**Kick-off: mini safe bank**

We need a toy safe for children of about five and up: a money box with a hinged door, a dial that opens at one set number, and a separate key lock. Children want something that works like a real safe. Parents want it to last on a bedroom shelf. It makes no claim against burglary or fire.

Plan for 200,000 a year. This is a cheap product, so cost decides between workable answers. Processes and suppliers are open.

**Size and mass**
- At most 135 mm wide, 200 mm high and 125 mm deep, including everything that stands out.
- At most 600 g empty, because a child carries it about.

**Use**
- Coins up to 31 mm across and 3 mm thick go in with the door shut.
- Up to 1 kg of coins (10 N) collects apart from the notes and comes out in one go. Whatever holds the coins stays in place when the bank is shaken or turned over.
- Notes and trinkets need 100 mm of clear height.
- The door opens at least 150 degrees. The gap round it, hinges apart, is at most 1.5 mm.

**Locks**
- Either lock alone holds the door against a 50 N pull at the key or the dial, with the dial at least a quarter turn off its number.
- The dial turns freely all the way round and opens in one place only, 4 to 15 degrees wide. It stays where it is left and takes 0.02 to 0.10 N·m to turn.
- The key lock fits the standard 16 mm hole with flats for a 14 mm barrel, and works in a quarter turn.

**Safety and surroundings**
- Indoors, with damp hands and occasional knocks.
- Toy rules ISO 8124-1 and ASTM F963 apply. Accessible edges must pass the sharp-edge test. A round hole in thin sheet that admits a 6 mm rod must also admit a 13 mm one.

## Design

The pull on the door sizes most of the metal, so I start there. I put both locks in one column, 23 mm left of centre, with the hinge axis 43.8 mm right of centre. The latch edge is then 86.3 mm from the hinge and the pull 66.8 mm, so 50 N puts 50 × 66.8 / 86.3 = 39 N on the latch.

The locks sit 40 mm apart in height. When one is pulled and only the other holds, the door also twists. Balancing moments between hinges 86 mm apart leaves about 27 N on the worse hinge. The other loads are 10 N of coins and whatever a child does to an open door.

**A shell in three pressings**

The case is 120 × 180 mm and 100 mm deep over its rims. One drawn box would be about nine times as deep as its 11 mm corner radius, which means several draws. I use a wrapped tube and two caps instead. Each cap is only 20 mm deep, less than twice the corner radius. Both caps come from the same draw tools, and the front one has the door opening pierced last.

All three are 0.4 mm DC01 steel. At 0.5 mm the panels would be twice as stiff in bending, but the bank would weigh 75 g more and miss the 600 g by about 70. The wrap closes with a 10 mm spot-welded lap under the floor, and the caps lap over it by 10 mm for their own welds. The coin slot in the top is 40 × 4 mm, clear of the bends.

**Coins above, notes below**

A tray on the floor would bury the notes' space under the coin path, so the tray hangs right under the slot. One kilogram of coins takes about 1000 / (8 × 0.6) = 210 cm³ loosely packed. A polypropylene tray of 74 × 82 × 45 mm holds about 250 cm³ to the rim. Below its rails 115 mm stays free.

Plain ledges would carry the tray, but when the bank is turned over it would drop 17 mm to the roof. Each rail is therefore a channel of 0.5 mm DC01: a ledge below, a guide with 0.5 mm of side play, and a keeper 1.5 mm above the tray's rim. The guide's ends fold back to the side wall as gussets with weld feet. The electrode reaches the feet through 14 mm holes, which paint narrows to 13.84 mm, still wide enough for the 13 mm rod.

**A dial that opens in one place**

My first idea is a crank on the dial that slides a bolt. With 3 mm of engagement and 0.5 mm of clearance the crank radius is 1.75 mm, and the bolt stays clear wherever 1.75 × (1 − cos θ) is below 0.5. That is 44 degrees each way, a zone of almost 90 degrees against the 15 allowed.

So the bolt is the disc itself: 50 mm across, with one flat 18 mm from its axis. A fixed strike behind the door's free edge ends 19.5 mm from that axis. The round edge overlaps it by 5.5 mm, and the flat passes with 1.5 mm to spare. The disc's corners give a zone of about 11 degrees on paper. Paint on the strike and the door's own swing reduce it to about 9, and play in hinge and spindle can move that between 5 and 12.

The cost is a soft edge to the lock. Two ticks off the number (12 degrees), the disc catches by only 1.6 mm. Full hold needs the dial spun well away, as the brief allows.

The disc is 1.2 mm S355, riveted on the square of a cold-headed spindle. Between door and disc sit a bowed spring washer and an acetal spacer. I estimate the washer's push at 20 N. With friction of 0.2 at mean radii of about 5 and 8 mm, the drag is 20 × 0.2 × 13 = 52 N·mm, or 0.05 N·m. The disc's imbalance is only about 0.3 N·mm, so it can't turn the dial.

The ABS dial passes through its plated bezel and goes on last. The angle at which it is pressed on sets the code, so every bank uses the same parts.

The key lock is a bought wafer cam lock. A bowed fork clip in the barrel's grooves draws it against the door, which saves a nut and thread. Its cranked cam swings behind the same strike.

**Door, strike and hinges**

A pivot hidden 2 mm behind the door's face and 3.2 mm from the opening's edge would stop at about 116 degrees, where the face meets that edge. I put the axis 1.5 mm in front of the face instead. The door then folds back 180 degrees and lies on the 3 mm rim.

The door is 0.91 mm DC01, 91 × 151 mm, with 4 mm flanges and four knuckles curled from the same sheet. Two groups of low ribs are pressed into its face. Its free flange rests on the strike and the bolts lie behind it, so one strip locates the door both ways.

Strike and hinge leaves are 0.76 mm DC01 from progressive dies. Each bears on the back of the front cap and has 12 mm of flange on the side wall for the welds. With the cam's 16 mm width bearing on the strike's tip, bending at the middle of its step is 39 × 4.58 / (16 × 0.76² / 6) = 116 MPa, below the 140 MPa I count on for DC01.

With the door open and a full tray drawn out 50 mm, the bank's centre of mass is 122 mm high and only about 6 mm behind the edge of the front pads. On the pads alone it would tip on a slope of under 3 degrees. Two front feet therefore reach 13 mm forward under the door, just short of the knob. They meet the shelf 20 mm in front of that centre, and 20 / 122 is a slope of about 9 degrees. Each is an 8 mm strip of the door's 0.91 mm sheet with a hemmed nose, welded under the front cap and just clear of the shelf until the bank leans. When it does, the worse foot carries about 10 N and bends at 10 × 14.6 / (8 × 0.91² / 6) = 132 MPa. Sheet 0.03 mm thinner, which normal tolerances allow, would reach 140, so the strip must be wider.

At this volume everything in sheet is stamped, the spindle and hinge pins are headed from wire, and dial, spacer and tray are moulded. Lock, keys, M4 screw, spring washer and rubber feet are bought.

**Putting it together**

The wrap's lap is welded first, then the rails, then strike and leaves in a jig, then both caps and last the front feet. Case and door are powder-coated separately, and every running gap allows 0.08 mm of film per face.

On the door, the bezel's tabs are folded. The spindle goes in from the front, followed from behind by washer, spacer and disc, and its tail is riveted while the collar lies on an anvil. The dial is pressed on with the disc's flat held square. Lock, clip and cam follow. With the tray in and the door hung, the pins slip in from between the hinges, and both ends of each hinge are pinched shut.

**Against the brief**

- Size: met. It is 120 mm wide, 181 mm high on its feet and 111.5 mm deep over the knob, against 135, 200 and 125.
- Mass: not shown. The pieces add up to about 565 g: wrap 147, caps 155, door 104, welded brackets and feet 77, the rest about 82. Powder adds about 30 g. That makes 595 g, or 600 g with the two keys. The powder is an estimate, sheet thickness varies, and the stronger hinges and rails called for below add more. The case must therefore be made lower, for which the notes have 15 mm to spare, and a painted bank weighed. The thin shell's soft panels and edges have to be tried with knocks, with the 50 N pull on each lock and in the sharp-edge test.
- Coins: met. The painted slot is 3.84 mm wide and passes 31 × 3 mm.
- Coin load: the tray has the volume. Carrying 10 N, and staying put when shaken, are to be tested.
- Clear height for notes: met, 115 mm against 100.
- Door: opening met, 180 degrees against 150. The painted gap is 1.04 mm along the edges, or about 1.4 at the top of the free side if hinge play lets the door sag. Making tolerances still have to fit in the 0.1 left below 1.5. The small mitre notches at the door's corners are wider and miss the limit, so they must be closed unless the buyer exempts them.
- 50 N on either lock: strike, cam and leaves stay below yield by hand sums: 116 MPa, 39 × 19.5 / (9.85 × 1.5² / 6) = 206 against 355, and 27 × 4.2 / (10 × 0.76² / 6) = 118. The door's twist, the rivet and the dial's press fit are to be tested.
- Dial: one zone, 5 to 12 degrees wide with play, against 4 to 15. A degree of that width is only 0.13 mm at the strike, so tolerances have to be added up before this is met. Drag of 0.05 N·m is to be tested.
- Key lock: met, standard hole and quarter turn.
- Toy rules: the hole rule is met. Door opening, slot, cap skirts and the sides of the front feet are brushed and coated, not hemmed, so the sharp-edge test is still to be made, as are the drop and heavy-metal tests. An edge that fails must be hemmed.
- Damp hands: powder doesn't reach into the welded laps, so rust there is to be tested.
- Cost: not costed; prices are needed before release.

There are three weak spots. All stay open, though the front feet are there for the second. With the door folded right back, 10 N on its free edge levers about 80 N onto the hinges, and I expect bending to start at 10 to 15 N. Leaves and knuckles must be thicker. With a full tray drawn out 50 mm and the door open, the bank may still tip on a slope of about 9 degrees, so a full tray should be lifted out and not left hanging. A child won't always do that and the bank could fall on him or her, so the feet are still to be tried on a slope. If they fall short, the tray needs a stop. A fall from a desk with a full tray can bend the rails, so they need stiffening unless the buyer allows it.

design.py (build123d, millimetres) builds the pieces and their assembly, and ends with product, the parts list, where each made piece names the folder of its shop programs. Its other words: bodies: what moves as one, the first standing still; joins: how the copies of a body hold; joints: a tree, each at 0 in the pose drawn; after: joints that move first; holds_by: the pair that keeps a setting, or hand, or load; flexible: thin and springy; stops: copies that meet at the end of a range; order: each copy with the way it comes from, and how far; show: about six seconds of the product at work; set: formed after fitting; comes_out: pulls right out; beside: lies by the product; carries: the load of its use; yearly: how many are made in a year; spec: the ratings, loads, sizes and flows of such a product; turn: leaves its place by turning.

FILE: design.py
"""Mini safe bank: a pressed steel money box whose door is held by a one-number dial lock and a key lock."""
from math import radians, tan

from build123d import *


# Shell. The door's face is y = 0.
WIDTH, DEPTH, HEIGHT, CORNER_R = 120, 100, 180, 11
CAP_DEPTH, RIM_R, RIM_H, RIM_W = 20, 6, 3, 7.5
RIM_SLOPE, RECESS_R, CREST_R, ROOT_R = 45, 5.5, 3, 1.5
SHELL_T, BEND_R = 0.4, 0.5
COAT = 0.08  # pieces are drawn bare; every play leaves room for this powder film
CAP_LAP, CAP_PLAY = 10, 0.1  # the caps' skirts are spot-welded over the wrap
LAP, JOGGLE_ANGLE = 10, 20  # the lap under the floor is spot-welded on a gauge that sets the girth
LAP_GAP = 0.02  # its two layers touch
SLOT_L, SLOT_W = 40, 4  # the slot in the top passes coins to 31 x 3
PAD_D, PAD_T, PAD_X, PAD_Y = 8, 1, 42, 40
FOOT_W, FOOT_X, FOOT_REACH, HEM_L, HEM_H = 8, 32, 13, 3, 2.4  # strips of the door's sheet that keep the bank from tipping when a full tray hangs out
MID_Y, MID_Z = DEPTH / 2 - RIM_H, PAD_T + HEIGHT / 2
WRAP_DEPTH = DEPTH - 2 * (CAP_DEPTH - CAP_LAP)
WALL = 2 * SHELL_T + CAP_PLAY
WALL_X = WIDTH / 2 - WALL

# Door. Heights count from the middle of the body.
DOOR_W, DOOR_H, DOOR_GAP, OPENING_R = 91, 151, 1.2, 1
DOOR_T = 0.91
FLANGE, FLANGE_R, DOOR_SWING = 4, 0.8, 180
CORNER_GAP, MITRE_W = 0.15, 1.1  # the folded flanges meet at the corners, with a mitre slit between their bends
RIB_X, RIB_GROUPS, RIBS, RIB_PITCH = 22, (17, -45), 5, 3.4
RIB_L, RIB_H, RIB_ROUND = 17, 0.5, 0.45
RIB_W = 1  # the die needs a flat between the ribs

# Hinges. From the top, the knuckles belong to leaf, door, leaf, door.
HINGE_X, HINGE_Z, KNUCKLE_PITCH, KNUCKLE_GAP, RELIEF = 43.8, 43, 10.5, 0.5, 2.4
PIN_D, PIN_L, PIN_PLAY, CURL = 2.6, 37, 0.4, 290  # the pin slips through all four coated knuckles by hand
PINCH, PINCH_L = 1, 3  # both ends of each hinge are then pinched, which shuts the pin in
BORE = PIN_D + PIN_PLAY
KNUCKLE, NOTCH_X, HINGE_Y = KNUCKLE_PITCH - KNUCKLE_GAP, HINGE_X - RELIEF, -BORE / 2
HINGES = (HINGE_Z, -HINGE_Z)
LEAF_LIFT = KNUCKLE_GAP - 2 * COAT  # coated, the door rests on each leaf's lower knuckle
DOOR_KNUCKLES = [z + k * KNUCKLE_PITCH for z in HINGES for k in (0.5, -1.5)]
NOTCHES = [(z - 2 * KNUCKLE_PITCH - RELIEF, z + 2 * KNUCKLE_PITCH + KNUCKLE_GAP / 2 + LEAF_LIFT) for z in HINGES]

# Strike, hinge leaves and rails, spot-welded to the side walls in a jig
BRACKET_T, WELD_LAP = 0.76, 12  # each flange lies on the wrap over this width
STRIKE_L, STRIKE_X, STRIKE_R = 80, -42.5, 2
LEAF_L, LEAF_NOTCH_X = 2 * KNUCKLE_PITCH + KNUCKLE, 48
RAIL_T, RAIL_L, RAIL_Y, RAIL_Z, RAIL_R = 0.5, 64, 53, 27, 2
LEDGE_X, KEEPER_X, SIDE_PLAY, KEEPER_PLAY = 30, 33, 0.5, 1.5  # a channel: ledge under the tray, guide beside it, keeper over its rim
GUSSET_Z, GUSSET_H = 1.5, 34  # each end of the guide is folded back to the wall as a gusset with a weld foot
ACCESS_D, ACCESS_Y, ACCESS_Z = 14, 23.5, (12, 28)  # the electrode reaches the feet through these holes, too wide to trap a child's finger (ASTM F963)

# Coin tray
TRAY_W, TRAY_L, TRAY_H, TRAY_WALL, TRAY_PULL = 74, 82, 45, 1, 100
TRAY_R, TRAY_FLOOR_R, TRAY_DRAFT, FINGER_R = 4, 1.5, 1, 10
TRAY_Y = DEPTH - 2 * RIM_H - SHELL_T - TRAY_L / 2

# Dial lock. Each _H counts outward from the door's face.
LOCK_X, DIAL_Z, KEY_Z = -23, 18, -22
BEZEL_D, BEZEL_H, BEZEL_R, BEZEL_BORE = 35, 5.6, 1.8, 27.5
BEZEL_SLOPE, BEZEL_LIP, INDEX_R, INDEX_DEPTH = 40, 0.6, 1.2, 0.35
BEZEL_T, TAB_W, TAB_FOLD, TAB_SLOT = 0.38, 3, 3, (3.6, 1)
DIAL_D, DIAL_EDGE_H, DIAL_TOP_D, DIAL_TOP_H = 27, 4.8, 16.5, 6.8  # it passes through the bezel, so it goes on last
KNOB_D, KNOB_H, KNOB_TAPER, KNOB_ROUND, FLUTES, FLUTE_D = 11.5, 14.5, 4, 0.7, 18, 1
TICKS, LONG_EVERY, TICK_FROM, TICK_DEPTH = 60, 5, 8.5, 0.3
TICK_TO, TICK_W, LONG_TICK_TO, LONG_TICK_W = 10.5, 0.35, 12, 0.55
DIAL_WALL, HUB_D, DIAL_DRAFT = 1.8, 10, 2
SPINDLE_D, SPINDLE_PLAY, COLLAR_D, COLLAR_H = 6, 0.4, 15, 1.8
SHANK_D, SHANK_H, KNURL_BITE = 5, 7.8, 0.06  # a diamond knurl holds the dial against turning and pulling
SQUARE, DRIVE_PLAY, RIVET_D, RIVET_T = 4.2, 0.15, 7.5, 1
BOW_D, BOW_T, BOW_RISE, BOW_R = 24, 0.3, 0.6, 15  # the bowed washer that gives the dial its drag
BOW_PRELOAD = 4.5  # degrees that it is bent further when free: about 20 N on the coated door
SPACER_D, SPACER_WALL, SPACER_DRAFT = 25, 1.5, 1  # as wide as the washer's crown
BOLT_PLAY = 0.8  # between the strike and the disc or cam behind it
DISC_D, DISC_T, DISC_FLAT, DISC_R = 50, 1.2, 18, 2
CODE = 120  # degrees anticlockwise from the dial as it stands to the opening number (the numbers are printed)
BOLT_Y = FLANGE + BRACKET_T + BOLT_PLAY

# Key lock: a bought wafer cam lock for the standard 16 mm hole with flats 14 apart
CONE_D, CONE_TOP_D, CONE_H = 21, 15, 8
PLUG_FACE_D, DISH_D, DISH_DEPTH = 12.5, 5, 0.8
KEYWAY_H, KEYWAY_W, WARD_H, WARD = 7.6, 1.3, 3.6, 0.7
BARREL_D, BARREL_FLATS, BARREL_L, GROOVE_AF, MOUNT_PLAY = 16, 14, 8, 13, 0.4
PLUG_D, PLUG_FACE_T, PLUG_PLAY, KEYWAY_L = 10, 1.5, 0.1, 9
LUG_R, LUG_T, LUG_ANGLE, KEY_TURN = 6.5, 1.5, 30, 90
KEY_T, KEY_HEAD_D, KEY_HOLE_D, BITTING = 1, 18, 4, (0.6, 1.2, 0.9)
CAM_T, CAM_W, CAM_SQUARE, CAM_REACH = 1.5, 16, 6, 24
CRANK_X, CRANK_ANGLE, CAM_BEND_R, CAM_TIP_R = 10, 30, 2.5, 3
SCREW_D, SCREW_L, HEAD_D, HEAD_T = 4, 6, 8, 3.1  # ISO 7045 M4
WASHER_BORE, WASHER_D, WASHER_T = 4.3, 9, 0.5  # DIN 137 B M4, drawn flat, locks the screw
CLIP_T, CLIP_W, CLIP_SPAN, CLIP_BOW, FORK_PLAY = 0.46, 25, 12, 1.1, 0.3
CLIP_FOOT, CLIP_GRIP, CLIP_BEND_R, CLIP_R, FORK_ROOT = 11, 5.5, 3, 1.5, 18
NIB_R, NIBS = 2, ((-6, 0.3), (7.2, 1.2))  # place and reach of each prong's barb and stop
CLIP_BITE, CLIP_PRELOAD = 0.2, 2  # the crown is drawn so far into the grooves' wall, and bent so many degrees further when free

# Middle lines of the bent strips
wrap_x, wrap_z = WALL_X + SHELL_T / 2, HEIGHT / 2 - WALL + SHELL_T / 2
joggle = SHELL_T + LAP_GAP
WRAP_PATH = [(-LAP / 2, joggle - wrap_z), (LAP / 2 + 1, joggle - wrap_z), (LAP / 2 + 1 + joggle / tan(radians(JOGGLE_ANGLE)), -wrap_z),
             (wrap_x, -wrap_z), (wrap_x, wrap_z), (-wrap_x, wrap_z), (-wrap_x, -wrap_z), (LAP / 2, -wrap_z)]
WRAP_RADII = [BEND_R] * 2 + [CORNER_R - WALL] * 4
flange_x, land_y = WALL_X - BRACKET_T / 2, SHELL_T + BRACKET_T / 2
web_x, lip_y = DOOR_W / 2 + DOOR_GAP + BRACKET_T / 2, FLANGE + BRACKET_T / 2
flange_end = MID_Y - WRAP_DEPTH / 2 + WELD_LAP
STRIKE_PATH = [(-flange_x, flange_end), (-flange_x, land_y), (-web_x, land_y), (-web_x, lip_y), (STRIKE_X, lip_y)]
stem_x = HINGE_X + (BORE + BRACKET_T) / 2
LEAF_PATH = [(flange_x, flange_end), (flange_x, land_y), (stem_x, land_y), (stem_x, HINGE_Y)]
foot_z, nose_y = -DOOR_T / 2, DOOR_T / 2 - FOOT_REACH
FOOT_PATH = [(RIM_R - RIM_H + CAP_LAP, foot_z), (nose_y, foot_z), (nose_y, foot_z + HEM_H), (nose_y + HEM_L, foot_z + HEM_H)]
rail_x, guide_x = WALL_X - RAIL_T / 2, TRAY_W / 2 + SIDE_PLAY + RAIL_T / 2
ledge_z, keeper_z = -RAIL_T / 2, TRAY_H + KEEPER_PLAY + RAIL_T / 2
CHANNEL_PATH = [(LEDGE_X, ledge_z), (guide_x, ledge_z), (guide_x, keeper_z), (KEEPER_X, keeper_z)]
gusset_y, toe_y = RAIL_L / 2 + BEND_R + RAIL_T / 2, RAIL_L / 2 - WELD_LAP
GUSSET_PATH = [(rail_x, -toe_y), (rail_x, -gusset_y), (guide_x, -gusset_y), (guide_x, gusset_y), (rail_x, gusset_y), (rail_x, toe_y)]
hub_y, tongue_y = BARREL_L + CAM_T / 2, BOLT_Y + CAM_T / 2
CAM_PATH = [(CAM_W / 2, hub_y), (-CRANK_X, hub_y), (-CRANK_X - (hub_y - tongue_y) / tan(radians(CRANK_ANGLE)), tongue_y), (-CAM_REACH, tongue_y)]
foot_y = DOOR_T + CLIP_T / 2
CLIP_PATH = [(-CLIP_SPAN, foot_y), (0, foot_y + CLIP_BOW), (CLIP_SPAN, foot_y), (CLIP_SPAN + CLIP_FOOT, foot_y), (CLIP_SPAN + CLIP_FOOT, foot_y + CLIP_GRIP)]
bow_y = DOOR_T + BOW_T / 2
BOW_PATH = [(-BOW_D / 2, bow_y), (0, bow_y + BOW_RISE), (BOW_D / 2, bow_y)]
KEYWAY_PATH = [(0, -KEYWAY_H / 2), (0, -WARD_H / 2), (WARD, 0), (0, WARD_H / 2), (0, KEYWAY_H / 2)]

UP, DOWN = (Align.CENTER, Align.CENTER, Align.MIN), (Align.CENTER, Align.CENTER, Align.MAX)


def bent(path, t, radii):
    """The section of a strip of thickness t, bent along its middle line with these inside radii."""
    with BuildSketch() as section:
        with BuildLine():
            FilletPolyline(*path, radius=[r + t / 2 for r in radii])
        trace(line_width=t)
    return section.sketch


def curl(centre, bore, t, start, sweep):
    """The section of a hinge knuckle or a bend."""
    with BuildSketch() as section:
        with BuildLine():
            CenterArc(centre, (bore + t) / 2, start, sweep)
        trace(line_width=t)
    return section.sketch


def pinch_form(r):
    """The wedge by which a pinch from -y flattens radius r of a knuckle whose upper end is z = 0."""
    with BuildPart() as form:
        with BuildSketch(Plane.YZ):
            Polygon((-r - PINCH, -2 * PINCH_L), (PINCH - r, 0), (-r - PINCH, 0), align=None)
        extrude(amount=BORE, both=True)
        Cylinder(r + BRACKET_T / 2, 2 * PINCH_L, align=DOWN, mode=Mode.INTERSECT)
    return form.part


def cap_form(inset):
    """The outside of a cap (inset 0) or its inside (inset SHELL_T), as a solid. The land is z = 0."""
    mouth = RIM_W - inset * tan(radians(RIM_SLOPE / 2))
    with BuildPart() as form:
        with BuildSketch(Plane.XY.offset(RIM_H - inset)):
            RectangleRounded(WIDTH - 2 * inset, HEIGHT - 2 * inset, CORNER_R - inset)
        extrude(amount=inset - CAP_DEPTH)
        fillet(form.edges().group_by(Axis.Z)[-1], RIM_R - inset)
        with BuildSketch(Plane.XY.offset(RIM_H - inset)):
            RectangleRounded(WIDTH - 2 * mouth, HEIGHT - 2 * mouth, RECESS_R + RIM_W - mouth)
        extrude(amount=-RIM_H, taper=RIM_SLOPE, mode=Mode.SUBTRACT)
        crest, land = form.faces().filter_by(Plane.XY).sort_by(Axis.Z)[::-1][:2]
        fillet(crest.inner_wires()[0].edges(), CREST_R - inset)
        fillet(land.edges(), ROOT_R + inset)
    return form.part


def make_rear_cap():
    with BuildPart() as cap:
        add(cap_form(0))
        add(cap_form(SHELL_T), mode=Mode.SUBTRACT)
    return cap.part


def make_front_cap():
    with BuildPart() as cap:
        add(make_rear_cap())
        with BuildSketch():
            RectangleRounded(DOOR_W + 2 * DOOR_GAP, DOOR_H + 2 * DOOR_GAP, OPENING_R)
        extrude(amount=-SHELL_T, mode=Mode.SUBTRACT)
    return cap.part


def make_wrap():
    with BuildPart() as wrap:
        extrude(bent(WRAP_PATH, SHELL_T, WRAP_RADII), WRAP_DEPTH / 2, both=True)
        with BuildSketch(Plane.XZ.offset(-wrap_z)):
            SlotOverall(SLOT_L, SLOT_W)
        extrude(amount=SHELL_T, both=True, mode=Mode.SUBTRACT)
    return wrap.part


def make_strike():
    with BuildPart() as strike:
        extrude(bent(STRIKE_PATH, BRACKET_T, [BEND_R] * 3), STRIKE_L / 2, both=True)
        fillet(strike.edges().filter_by(Axis.Y).group_by(Axis.X)[-1], STRIKE_R)
    return strike.part


def make_rail():
    """The tray runs along y, with its floor at z = 0."""
    with BuildPart() as rail:
        with BuildSketch(Plane.XZ):
            add(bent(CHANNEL_PATH, RAIL_T, [BEND_R] * 2))
        extrude(amount=RAIL_L / 2, both=True)
        fillet(rail.edges().filter_by(Axis.Z).filter_by_position(Axis.X, 0, TRAY_W / 2 - TRAY_WALL), RAIL_R)
        with BuildSketch(Plane.XY.offset(GUSSET_Z)):
            add(bent(GUSSET_PATH, RAIL_T, [BEND_R] * 4))
        extrude(amount=GUSSET_H)
        with BuildSketch(Plane.YZ.offset(guide_x)):
            with Locations(*[(y, z) for y in (-ACCESS_Y, ACCESS_Y) for z in ACCESS_Z]):
                Circle(ACCESS_D / 2)
        extrude(amount=RAIL_T, both=True, mode=Mode.SUBTRACT)
    return rail.part


def make_hinge_leaf(pinched=True):
    with BuildPart() as leaf:
        with BuildSketch():
            add(bent(LEAF_PATH, BRACKET_T, [BEND_R] * 2))
            add(curl((HINGE_X, HINGE_Y), BORE, BRACKET_T, 0, -CURL))
        extrude(amount=LEAF_L / 2, both=True)
        Box(2 * LEAF_NOTCH_X, 2 * flange_end, KNUCKLE_PITCH + KNUCKLE_GAP, mode=Mode.SUBTRACT)
        if pinched:
            with Locations((HINGE_X, HINGE_Y, LEAF_L / 2)):
                add(pinch_form(BORE / 2))
                add(pinch_form(BORE / 2 + BRACKET_T), mode=Mode.SUBTRACT)
    return leaf.part


def make_hinge_pin():
    with BuildPart() as pin:
        Cylinder(PIN_D / 2, PIN_L)
        chamfer(pin.edges().filter_by(GeomType.CIRCLE), PIN_D / 10)
    return pin.part


def make_door(pinched=True):
    """The face is z = 0, with y up."""
    shoulder = FLANGE_R + DOOR_T
    with BuildPart() as rib:
        with BuildSketch():
            SlotOverall(RIB_L + 2 * RIB_H, RIB_W + 2 * RIB_H)
        extrude(amount=RIB_H, taper=45)
        fillet(rib.edges().group_by(Axis.Z)[-1], RIB_ROUND)
    with BuildSketch() as mitres:
        SlotCenterPoint((DOOR_W / 2, DOOR_H / 2), (DOOR_W / 2 - shoulder, DOOR_H / 2 - shoulder), MITRE_W)
        mirror(about=Plane.YZ)
        mirror(about=Plane.XZ)
    with BuildPart() as door:
        Box(DOOR_W - 2 * shoulder, DOOR_H - 2 * shoulder, DOOR_T, align=DOWN)
        for plane, across, along in ((Plane.XZ, DOOR_W, DOOR_H), (Plane.YZ, DOOR_H, DOOR_W)):
            with BuildSketch(plane):
                add(curl((across / 2 - shoulder, -shoulder), 2 * FLANGE_R, DOOR_T, 0, 90))
                with Locations((across / 2, -shoulder)):
                    Rectangle(DOOR_T, FLANGE - shoulder, align=Align.MAX)
                mirror(about=Plane.YZ)
            extrude(amount=along / 2 - DOOR_T - CORNER_GAP, both=True)
            extrude(mitres.sketch, -DOOR_T - FLANGE_R / 2, mode=Mode.SUBTRACT)
        for low, high in NOTCHES:
            with Locations((NOTCH_X, low)):
                Box(DOOR_W / 2, high - low, 2 * FLANGE, align=(Align.MIN, Align.MIN, Align.CENTER), mode=Mode.SUBTRACT)
        with BuildSketch(*[Plane.XZ.offset(-z) for z in DOOR_KNUCKLES]):
            with Locations((NOTCH_X, 0)):
                Rectangle(HINGE_X - NOTCH_X, DOOR_T, align=(Align.MIN, Align.MAX))
            add(curl((HINGE_X, -HINGE_Y), BORE, DOOR_T, -90, CURL))
        extrude(amount=KNUCKLE / 2, both=True)
        if pinched:
            with Locations(*[Pos(HINGE_X, z - KNUCKLE / 2, -HINGE_Y) * Rot(90, 0, 180) for z in DOOR_KNUCKLES[1::2]]):
                add(pinch_form(BORE / 2))
                add(pinch_form(BORE / 2 + DOOR_T), mode=Mode.SUBTRACT)
        for level, mode in ((0, Mode.ADD), (-DOOR_T, Mode.SUBTRACT)):
            with Locations(*[(RIB_X, z, level) for z in RIB_GROUPS]), GridLocations(0, RIB_PITCH, 1, RIBS):
                add(rib.part, mode=mode)
        with BuildSketch():
            with Locations((LOCK_X, KEY_Z)):
                Circle((BARREL_D + MOUNT_PLAY) / 2)
                Rectangle(BARREL_FLATS + MOUNT_PLAY, 2 * BARREL_D, mode=Mode.INTERSECT)
            with Locations((LOCK_X, DIAL_Z)):
                Circle((SPINDLE_D + SPINDLE_PLAY) / 2)
                with GridLocations(0, BEZEL_D - BEZEL_T, 1, 2):
                    Rectangle(*TAB_SLOT)
        extrude(amount=-DOOR_T, mode=Mode.SUBTRACT)
    return door.part


def bezel_form(inset, foot):
    """The outside of the drawn bezel (inset 0) or its inside (inset BEZEL_T), as a solid down to z = foot."""
    crest_x, crest_z, r = BEZEL_D / 2 - BEZEL_R, BEZEL_H - BEZEL_R, BEZEL_R - inset
    with BuildPart() as form:
        with BuildSketch(Plane.XZ):
            with BuildLine():
                crest = CenterArc((crest_x, crest_z), r, 0, 90 + BEZEL_SLOPE)
                lip = PolarLine(crest @ 1, BEZEL_LIP + inset * tan(radians(BEZEL_SLOPE / 2)), 180 + BEZEL_SLOPE)
                Polyline(lip @ 1, (0, (lip @ 1).Y), (0, foot), (crest_x + r, foot), crest @ 0)
            make_face()
        revolve()
        with Locations((0, crest_x, BEZEL_H + INDEX_R - INDEX_DEPTH)):
            Sphere(INDEX_R + inset, rotation=(0, 90, 0), mode=Mode.SUBTRACT)
    return form.part


def make_bezel(folded=True):
    """Two tabs pass through the door and are folded inward behind it."""
    tab_r, tab_z = (BEZEL_D - BEZEL_T) / 2, -DOOR_T - BEZEL_T / 2
    with BuildPart() as bezel:
        add(bezel_form(0, 0))
        add(bezel_form(BEZEL_T, 0), mode=Mode.SUBTRACT)
        Cylinder(BEZEL_BORE / 2, 2 * BEZEL_H, mode=Mode.SUBTRACT)
        with BuildSketch(Plane.YZ):
            if folded:
                add(bent([(tab_r, 0), (tab_r, tab_z), (tab_r - TAB_FOLD, tab_z)], BEZEL_T, [BEZEL_T / 2]))
            else:
                with Locations((tab_r, 0)):
                    Rectangle(BEZEL_T, TAB_FOLD - tab_z, align=(Align.CENTER, Align.MAX))
            mirror(about=Plane.YZ)
        extrude(amount=TAB_W / 2, both=True)
    return bezel.part

def make_dial():
    slope = (DIAL_TOP_H - DIAL_EDGE_H) / (DIAL_D - DIAL_TOP_D) * 2
    under, lean = DIAL_TOP_H - DIAL_WALL, tan(radians(DIAL_DRAFT))
    knob_top = KNOB_D / 2 - (KNOB_H - DIAL_TOP_H) * tan(radians(KNOB_TAPER))
    with BuildPart() as dial:
        with BuildSketch(Plane.XZ) as section:
            Polygon((0, COLLAR_H), (HUB_D / 2, COLLAR_H), (HUB_D / 2 + lean * (under - COLLAR_H), under), (DIAL_TOP_D / 2 - slope * DIAL_WALL, under),
                    (DIAL_D / 2, DIAL_EDGE_H - DIAL_WALL), (DIAL_D / 2 - lean * DIAL_WALL, DIAL_EDGE_H), (DIAL_TOP_D / 2, DIAL_TOP_H),
                    (KNOB_D / 2, DIAL_TOP_H), (knob_top, KNOB_H), (0, KNOB_H), align=None)
            fillet([v for v in section.vertices() if 0 < v.X <= KNOB_D / 2 and v.Y > COLLAR_H], KNOB_ROUND)
        revolve()
        with Locations((0, 0, DIAL_TOP_H + KNOB_ROUND)), PolarLocations(KNOB_D / 2, FLUTES, 180 / FLUTES):
            Cylinder(FLUTE_D / 2, KNOB_H, rotation=(0, -KNOB_TAPER, 0), align=UP, mode=Mode.SUBTRACT)
        with BuildSketch(Plane.XY.offset(SHANK_H)) as seat:
            Circle((SHANK_D - KNURL_BITE) / 2)
        extrude(amount=-SHANK_H, mode=Mode.SUBTRACT)
        extrude(seat.sketch, KNOB_H - DIAL_WALL - SHANK_H, taper=DIAL_DRAFT, mode=Mode.SUBTRACT)
        fillet(dial.faces().filter_by(Plane.XY).sort_by(Axis.Z)[-2].edges(), KNOB_ROUND)
        for count, end, width in ((TICKS, TICK_TO, TICK_W), (TICKS // LONG_EVERY, LONG_TICK_TO, LONG_TICK_W)):
            floor = [(r, DIAL_TOP_H - slope * (r - DIAL_TOP_D / 2) - TICK_DEPTH) for r in (TICK_FROM, end)]
            with BuildSketch(Plane.XZ, mode=Mode.PRIVATE) as groove:
                Polygon(*floor, (end, DIAL_TOP_H), (TICK_FROM, DIAL_TOP_H), align=None)
            tick = extrude(groove.sketch, width / 2, both=True, mode=Mode.PRIVATE)
            with PolarLocations(0, count):
                add(tick, mode=Mode.SUBTRACT)
    return dial.part


def make_spindle(tail=0):
    """Knurled above the collar. As headed it has a longer square tail, which is riveted over the disc."""
    with BuildPart() as spindle:
        for d, height in ((SPINDLE_D, -BOLT_Y), (COLLAR_D, COLLAR_H), (SHANK_D, SHANK_H)):
            with BuildSketch():
                Circle(d / 2)
            extrude(amount=height)
        chamfer(spindle.edges().sort_by(Axis.Z)[-1], SHANK_D / 10)
        with BuildSketch(Plane.XY.offset(-BOLT_Y)):
            Rectangle(SQUARE, SQUARE)
        extrude(amount=-DISC_T - tail)
        if not tail:
            with BuildSketch(Plane.XY.offset(-BOLT_Y - DISC_T)):
                Circle(RIVET_D / 2)
            extrude(amount=-RIVET_T)
            fillet(spindle.edges().sort_by(Axis.Z)[0], RIVET_T / 2)
    return spindle.part

def make_bow_washer():
    """Its ends press on the door, its crown on the spacer."""
    with BuildPart() as washer:
        extrude(bent(BOW_PATH, BOW_T, [BOW_R]), BOW_D, both=True)
        with BuildSketch(Plane.XZ):
            Circle(BOW_D / 2)
            Circle((SPINDLE_D + SPINDLE_PLAY) / 2, mode=Mode.SUBTRACT)
        extrude(amount=-BOLT_Y, mode=Mode.INTERSECT)
    return washer.part


def make_spacer():
    """Cored out from the side that lies on the disc."""
    height = BOLT_Y - DOOR_T - BOW_T - BOW_RISE
    with BuildPart() as spacer:
        with BuildSketch():
            Circle(SPACER_D / 2)
            Circle((SPINDLE_D + SPINDLE_PLAY) / 2, mode=Mode.SUBTRACT)
        extrude(amount=height, taper=SPACER_DRAFT)
        with BuildSketch():
            Circle(SPACER_D / 2 - SPACER_WALL)
            Circle((SPINDLE_D + SPINDLE_PLAY) / 2 + SPACER_WALL, mode=Mode.SUBTRACT)
        extrude(amount=height - SPACER_WALL, taper=SPACER_DRAFT, mode=Mode.SUBTRACT)
        fillet(spacer.faces().filter_by(Plane.XY).sort_by(Axis.Z)[-2].edges(), SPACER_WALL / 3)
    return spacer.part


def make_disc():
    """The flat faces -x, toward the strike, when the code is set."""
    with BuildPart() as disc:
        with BuildSketch() as outline:
            Circle(DISC_D / 2)
            with Locations((-DISC_FLAT, 0)):
                Rectangle(DISC_D, DISC_D, align=(Align.MAX, Align.CENTER), mode=Mode.SUBTRACT)
            fillet(outline.vertices().group_by(Axis.X)[0], DISC_R)
            Rectangle(SQUARE + DRIVE_PLAY, SQUARE + DRIVE_PLAY, mode=Mode.SUBTRACT)
        extrude(amount=DISC_T)
    return disc.part


def stop_sector(radius, angle):
    """A sector at the lock's rear end, anticlockwise from +x."""
    with BuildPart() as sector:
        with BuildSketch(Plane.XZ):
            with Locations((0, -BARREL_L)):
                Rectangle(radius, LUG_T, align=Align.MIN)
        revolve(revolution_arc=angle)
    return sector.part


def make_lock_housing():
    with BuildPart() as housing:
        Cone(CONE_D / 2, CONE_TOP_D / 2, CONE_H, align=UP)
        fillet(housing.edges().sort_by(Axis.Z)[-1], PLUG_FACE_T / 2)
        with BuildSketch():
            Circle(BARREL_D / 2)
            Rectangle(BARREL_FLATS, BARREL_D, mode=Mode.INTERSECT)
        extrude(amount=PLUG_PLAY - BARREL_L)
        with BuildSketch(Plane.XY.offset(-DOOR_T)):
            Rectangle(BARREL_D, BARREL_D)
            Rectangle(BARREL_D, GROOVE_AF, mode=Mode.SUBTRACT)
        extrude(amount=CLIP_BITE - CLIP_BOW - CLIP_T, mode=Mode.SUBTRACT)
        with Locations((0, 0, CONE_H)):
            CounterBoreHole((PLUG_D + PLUG_PLAY) / 2, PLUG_FACE_D / 2 + PLUG_PLAY, PLUG_FACE_T)
        add(stop_sector(LUG_R + PLUG_PLAY, LUG_ANGLE + KEY_TURN), mode=Mode.SUBTRACT)
    return housing.part


def make_lock_plug():
    with BuildPart() as plug:
        with BuildSketch(Plane.XZ):
            Polygon((0, -BARREL_L), (PLUG_D / 2, -BARREL_L), (PLUG_D / 2, CONE_H - PLUG_FACE_T), (PLUG_FACE_D / 2, CONE_H - PLUG_FACE_T),
                    (PLUG_FACE_D / 2, CONE_H), (DISH_D / 2, CONE_H), (0, CONE_H - DISH_DEPTH), align=None)
        revolve()
        add(stop_sector(LUG_R, LUG_ANGLE))
        with BuildSketch(Plane.XY.offset(-BARREL_L)):
            Rectangle(CAM_SQUARE, CAM_SQUARE)
        extrude(amount=PLUG_PLAY - CAM_T)
        with BuildSketch(Plane.XY.offset(CONE_H)):
            add(bent(KEYWAY_PATH, KEYWAY_W, [BEND_R] * 3))
        extrude(amount=-KEYWAY_L, mode=Mode.SUBTRACT)
        with BuildSketch(Plane.XY.offset(-BARREL_L - CAM_T)):
            Circle(SCREW_D / 2)
        extrude(amount=SCREW_L + 1, mode=Mode.SUBTRACT)
    return plug.part


def make_key():
    """It lies flat, with the blade along +y."""
    with BuildPart() as key:
        with BuildSketch(Plane.XZ.offset(-KEY_HEAD_D / 2 - KEYWAY_L)):
            add(bent([(along * (1 - MOUNT_PLAY / KEYWAY_H), KEY_T / 2 + ward) for ward, along in KEYWAY_PATH], KEY_T, [BEND_R] * 3))
        extrude(amount=KEYWAY_L + 1)
        with BuildSketch():
            Circle(KEY_HEAD_D / 2)
            with Locations((0, -KEY_HEAD_D / 4)):
                Circle(KEY_HOLE_D / 2, mode=Mode.SUBTRACT)
        extrude(amount=KEY_T)
        for k, cut in enumerate(BITTING, 1):
            with Locations((KEYWAY_H / 2, KEY_HEAD_D / 2 + k * KEYWAY_L / 4)):
                Cylinder(cut, 4 * KEY_T, mode=Mode.SUBTRACT)
    return key.part


def make_cam():
    with BuildPart() as cam:
        extrude(bent(CAM_PATH, CAM_T, [CAM_BEND_R] * 2), CAM_W / 2, both=True)
        with BuildSketch(Plane.XZ) as outline:
            Rectangle(CAM_REACH, CAM_W, align=(Align.MAX, Align.CENTER))
            fillet(outline.vertices().group_by(Axis.X)[0], CAM_TIP_R)
            Circle(CAM_W / 2)
            Rectangle(CAM_SQUARE + DRIVE_PLAY, CAM_SQUARE + DRIVE_PLAY, mode=Mode.SUBTRACT)
        extrude(amount=-2 * BARREL_L, mode=Mode.INTERSECT)
    return cam.part


def make_clip():
    """A bowed fork: its ends press on the door, its crown on the lock's grooves, and its barbs snap past the barrel."""
    with BuildPart() as clip:
        extrude(bent(CLIP_PATH, CLIP_T, [CLIP_BEND_R] * 3), CLIP_W / 2, both=True)
        with BuildSketch(Plane.XZ) as fork:
            with Locations((-CLIP_SPAN, 0)):
                Rectangle(4 * CLIP_SPAN, CLIP_W, align=(Align.MIN, Align.CENTER))
                Rectangle(2 * (CLIP_SPAN + FORK_ROOT), GROOVE_AF + FORK_PLAY, mode=Mode.SUBTRACT)
            fillet(fork.vertices(), CLIP_R)
            with Locations(*[(x, side * (GROOVE_AF / 2 - reach + NIB_R)) for x, reach in NIBS for side in (-1, 1)]):
                Circle(NIB_R)
        extrude(amount=-2 * CLIP_GRIP, mode=Mode.INTERSECT)
    return clip.part


def tray_form(inset):
    """The outside of the tray (inset 0) or its inside (inset TRAY_WALL), as a solid."""
    with BuildPart() as form:
        with BuildSketch(Plane.XY.offset(TRAY_H)):
            RectangleRounded(TRAY_W - 2 * inset, TRAY_L - 2 * inset, TRAY_R - inset)
        extrude(amount=inset - TRAY_H, taper=TRAY_DRAFT)
        fillet(form.edges().group_by(Axis.Z)[0], TRAY_FLOOR_R - inset)
    return form.part


def make_tray():
    """It stands on z = 0, with the finger notch toward -y."""
    with BuildPart() as tray:
        add(tray_form(0))
        add(tray_form(TRAY_WALL), mode=Mode.SUBTRACT)
        with BuildSketch(Plane.XZ):
            with Locations((0, TRAY_H + 1)):
                Circle(FINGER_R)
        extrude(amount=TRAY_L, mode=Mode.SUBTRACT)
    return tray.part


def make_washer():
    with BuildPart() as washer:
        Cylinder(WASHER_D / 2, WASHER_T, align=UP)
        Hole(WASHER_BORE / 2)
    return washer.part


def make_screw():
    with BuildPart() as screw:
        Cylinder(HEAD_D / 2, HEAD_T, align=UP)
        fillet(screw.edges().sort_by(Axis.Z)[-1], HEAD_T / 2)
        Cylinder(SCREW_D / 2, SCREW_L, align=DOWN)
    return screw.part


def make_foot():
    """Its top lies on the front cap's underside at z = 0, with the hemmed nose toward -y."""
    with BuildPart() as foot:
        with BuildSketch(Plane.YZ):
            add(bent(FOOT_PATH, DOOR_T, [BEND_R] * 2))
        extrude(amount=FOOT_W / 2, both=True)
    return foot.part


def make_pad():
    with BuildPart() as pad:
        Cylinder(PAD_D / 2, PAD_T, align=DOWN)
    return pad.part


if __name__ == "__main__":
    rail, leaf, pin, foot, pad, key = make_rail(), make_hinge_leaf(), make_hinge_pin(), make_foot(), make_pad(), make_key()
    centre = Pos(0, 0, MID_Z)
    outward, inward = Rot(90, 0, 0), Rot(-90, 0, 0)
    dial_at, lock_at = centre * Pos(LOCK_X, 0, DIAL_Z), centre * Pos(LOCK_X, 0, KEY_Z)
    assembly = Compound(children=[
        centre * Pos(0, MID_Y, 0) * outward * make_wrap(),  # Wrap-1
        centre * outward * make_front_cap(),  # Front cap-1
        centre * Pos(0, 2 * MID_Y, 0) * inward * make_rear_cap(),  # Rear cap-1
        centre * make_strike(),  # Strike-1
        *[centre * Pos(0, RAIL_Y, RAIL_Z) * Rot(0, 0, turn) * rail for turn in (0, 180)],  # Rail
        *[centre * Pos(0, 0, z + KNUCKLE_PITCH / 2 + LEAF_LIFT) * leaf for z in HINGES],  # Hinge leaf
        *[centre * Pos(HINGE_X, HINGE_Y, z) * pin for z in HINGES],  # Hinge pin
        *[Pos(x, 0, PAD_T) * foot for x in (-FOOT_X, FOOT_X)],  # Foot
        *[Pos(x, MID_Y + y, PAD_T) * pad for x in (-PAD_X, PAD_X) for y in (-PAD_Y, PAD_Y)],  # Pad
        centre * Pos(0, TRAY_Y, RAIL_Z) * make_tray(),  # Tray-1
        centre * outward * make_door(),  # Door-1
        dial_at * outward * make_bezel(),  # Bezel-1
        dial_at * outward * make_dial(),  # Dial-1
        dial_at * outward * Rot(0, 0, -CODE) * make_spindle(),  # Spindle-1
        dial_at * make_bow_washer(),  # Bow washer-1
        dial_at * Pos(0, BOLT_Y, 0) * outward * make_spacer(),  # Spacer-1
        dial_at * Pos(0, BOLT_Y + DISC_T, 0) * outward * Rot(0, 0, -CODE) * make_disc(),  # Locking disc-1
        lock_at * outward * make_lock_housing(),  # Lock housing-1
        lock_at * outward * make_lock_plug(),  # Lock plug-1
        lock_at * make_clip(),  # Fork clip-1
        lock_at * make_cam(),  # Cam-1
        lock_at * Pos(0, BARREL_L + CAM_T, 0) * inward * make_washer(),  # Washer-1
        lock_at * Pos(0, BARREL_L + CAM_T + WASHER_T, 0) * inward * make_screw(),  # Cam screw-1
        *[Pos(x, DEPTH + KEY_HEAD_D, 0) * Rot(0, 0, 90) * key for x in (-2 * KEY_HEAD_D, 0)],  # Key
    ])

PINK = "#d57fc3 paint"
LOCK = {"bought": "wafer cam lock 16 mm, quarter turn", "material": "zinc", "finish": "chrome"}
FRONT, BACK = [0, -1, 0], [0, 1, 0]
UNLOCKED = {"dial": CODE, "key": KEY_TURN}
product = {
    "name": "Mini safe bank",
    "yearly": 200000,
    "pieces": {
        "Wrap": {"folder": "wrap", "material": "steel DC01", "finish": PINK},
        "Front cap": {"folder": "front_cap", "material": "steel DC01", "finish": PINK},
        "Rear cap": {"folder": "rear_cap", "material": "steel DC01", "finish": PINK},
        "Strike": {"folder": "strike", "material": "steel DC01", "finish": PINK},
        "Rail": {"folder": "rail", "material": "steel DC01", "finish": PINK},
        "Hinge leaf": {"folder": "hinge_leaf", "material": "steel DC01", "finish": PINK, "set": True},
        "Foot": {"folder": "foot", "material": "steel DC01", "finish": PINK},
        "Hinge pin": {"folder": "hinge_pin", "material": "cold-heading steel C10C", "finish": "zinc steel"},
        "Door": {"folder": "door", "material": "steel DC01", "finish": PINK, "set": True},
        "Tray": {"folder": "tray", "material": "PP", "finish": "white plastic"},
        "Bezel": {"folder": "bezel", "material": "steel DC01", "finish": "chrome", "set": True},
        "Dial": {"folder": "dial", "material": "ABS", "finish": "#14141c plastic"},
        "Spindle": {"folder": "spindle", "material": "cold-heading steel C10C", "finish": "zinc steel", "set": True},
        "Bow washer": {"folder": "bow_washer", "material": "spring steel", "finish": "zinc steel", "flexible": True},
        "Spacer": {"folder": "spacer", "material": "acetal (POM)", "finish": "white plastic"},
        "Locking disc": {"folder": "locking_disc", "material": "structural steel S355", "finish": "zinc steel"},
        "Cam": {"folder": "cam", "material": "structural steel S355", "finish": "zinc steel"},
        "Fork clip": {"folder": "fork_clip", "material": "spring steel", "finish": "zinc steel", "flexible": True},
        "Lock housing": LOCK,
        "Lock plug": {**LOCK, "threads": [{"male": False, "d": SCREW_D, "pitch": 0.7, "from": [0, 0, PLUG_PLAY - BARREL_L - CAM_T], "to": [0, 0, SCREW_L + 1 - BARREL_L - CAM_T]}]},
        "Key": {"bought": "cut key for the wafer cam lock", "material": "brass C260", "finish": "nickel"},  # the two come on a wire ring
        "Washer": {"bought": "DIN137 M4"},
        "Cam screw": {"bought": "ISO7045 M4x6"},
        "Pad": {"bought": "FOOT 8x1"},
    },
    "bodies": {
        "case": ["Wrap-1"],
        "door": ["Door-1", "Bezel-1", "Bow washer-1", "Lock housing-1", "Fork clip-1"],  # only friction keeps the bow washer still on the door
        "dial": ["Dial-1", "Spindle-1", "Spacer-1", "Locking disc-1"],  # the spacer is loose on the spindle and turns with the disc by friction
        "plug": ["Lock plug-1", "Cam-1", "Washer-1", "Cam screw-1"],
        "tray": ["Tray-1"],
    },
    "joins": [
        # spot welds
        *[[copy, "Wrap-1", "weld"] for copy in ("Rail-1", "Rail-2", "Strike-1", "Hinge leaf-1", "Hinge leaf-2", "Front cap-1", "Rear cap-1")],
        *[[copy, "Front cap-1", "weld"] for copy in ("Foot-1", "Foot-2")],
        *[[f"Pad-{n}", "Front cap-1" if n % 2 else "Rear cap-1", "glue"] for n in (1, 2, 3, 4)],  # self-adhesive
        ["Bezel-1", "Door-1", "stake"],  # two tabs are folded over
        ["Spindle-1", "Dial-1", "press"],  # knurled; the angle at which it goes on fixes the code
        ["Spindle-1", "Locking disc-1", "stake"],
        ["Fork clip-1", "Lock housing-1", "snap"],
    ],
    "joints": [
        {"name": "door", "type": "hinge", "on": "case", "moves": "door", "at": [HINGE_X, HINGE_Y, MID_Z], "axis": [0, 0, 1], "range": [0, DOOR_SWING], "after": UNLOCKED, "holds_by": "hand"},
        {"name": "dial", "type": "hinge", "on": "door", "moves": "dial", "at": [LOCK_X, 0, MID_Z + DIAL_Z], "axis": FRONT, "holds_by": ["Bow washer-1", "Spacer-1"]},
        {"name": "key", "type": "hinge", "on": "door", "moves": "plug", "at": [LOCK_X, 0, MID_Z + KEY_Z], "axis": FRONT, "range": [0, KEY_TURN], "holds_by": ["Lock plug-1", "Lock housing-1"]},
        # the keepers hold the tray up to 55 out; from there the hand takes it away
        {"name": "tray", "type": "slide", "on": "case", "moves": "tray", "at": [0, TRAY_Y, MID_Z + RAIL_Z], "axis": FRONT, "range": [0, TRAY_PULL], "comes_out": True, "after": {**UNLOCKED, "door": 120}},
    ],
    "stops": [
        {"joint": "door", "at": 0, "between": ["Door-1", "Strike-1"]},
        {"joint": "door", "at": DOOR_SWING, "between": ["Door-1", "Front cap-1"]},
        *[{"joint": "key", "at": end, "between": ["Lock plug-1", "Lock housing-1"]} for end in (0, KEY_TURN)],
        {"joint": "tray", "at": 0, "between": ["Tray-1", "Rear cap-1"]},
    ],
    "order": [
        {"put": ["Wrap-1"]},
        {"put": ["Rail-1", "Rail-2"], "from": BACK, "travel": DEPTH},
        {"put": ["Strike-1", "Hinge leaf-1", "Hinge leaf-2"], "from": FRONT, "travel": 20},
        {"put": ["Front cap-1"], "from": FRONT, "travel": 30},
        {"put": ["Rear cap-1"], "from": BACK, "travel": 30},
        {"put": ["Foot-1", "Foot-2"], "from": [0, 0, -1], "travel": 10},
        # the welded case is powder-coated here, and the door by itself
        {"put": ["Tray-1"], "from": FRONT, "travel": TRAY_PULL},
        {"group": "door", "steps": [
            {"put": ["Door-1"]},
            {"put": ["Bezel-1"], "from": FRONT, "travel": 15},  # the tool that folds its tabs centres it on the spindle's hole
            {"put": ["Spindle-1"], "from": FRONT, "travel": 20},
            {"put": ["Bow washer-1"], "from": BACK, "travel": 15},
            {"put": ["Spacer-1"], "from": BACK, "travel": 15},
            # the tail is riveted orbitally while the bare collar lies on a hollow anvil inside the bezel
            {"put": ["Locking disc-1"], "from": BACK, "travel": 15},
            # a nest backs the rivet and holds the disc's flat square; the dial is pressed on with its number at the index
            {"put": ["Dial-1"], "from": FRONT, "travel": 15},
            {"put": ["Lock housing-1", "Lock plug-1"], "from": FRONT, "travel": 15},
            {"put": ["Fork clip-1"], "from": [1, 0, 0], "travel": CLIP_SPAN + BARREL_D / 2 + 2},
            {"put": ["Cam-1"], "from": BACK, "travel": 15},
            {"put": ["Washer-1"], "from": BACK, "travel": 15},
            {"put": ["Cam screw-1"], "from": BACK, "travel": 15},
        ]},
        {"put": ["@door"], "turn": {"at": [DOOR_T - DOOR_W / 2, FLANGE, MID_Z], "axis": [0, 0, 1], "angle": -5}, "path": [[8, 0, 0], [0, -30, 0]]},
        # with the bank on its back the pins are slid in from between the hinges, and the hinges' ends are pinched with smooth jaws
        {"put": ["Hinge pin-1"], "path": [[0, 0, -HINGE_Z], [0, -20, 0]]},
        {"put": ["Hinge pin-2"], "path": [[0, 0, HINGE_Z], [0, -20, 0]]},
        {"put": ["Pad-1", "Pad-2", "Pad-3", "Pad-4"], "from": [0, 0, -1], "travel": 10},
        {"put": ["Key-1", "Key-2"], "from": [0, 0, 1], "travel": 10},
    ],
    "beside": ["Key-1", "Key-2"],
    "show": [
        {"move": {"dial": CODE}, "seconds": 1.2},
        {"move": {"key": KEY_TURN}, "seconds": 0.7},
        {"move": {"door": 120}, "seconds": 1.3},
        {"move": {"tray": 45}, "seconds": 0.8},
        {"move": {"tray": 0}, "seconds": 0.6},
        {"move": {"door": 0}, "seconds": 1},
        {"move": {"key": 0, "dial": 0}, "seconds": 0.8},
    ],
    "carries": [{"on": ["Tray-1"], "newtons": 10}],
    "spec": {"size": [WIDTH, None, HEIGHT], "grams": 595, "loads": [{"on": "Lock housing-1", "newtons": 50, "way": FRONT}]},
}
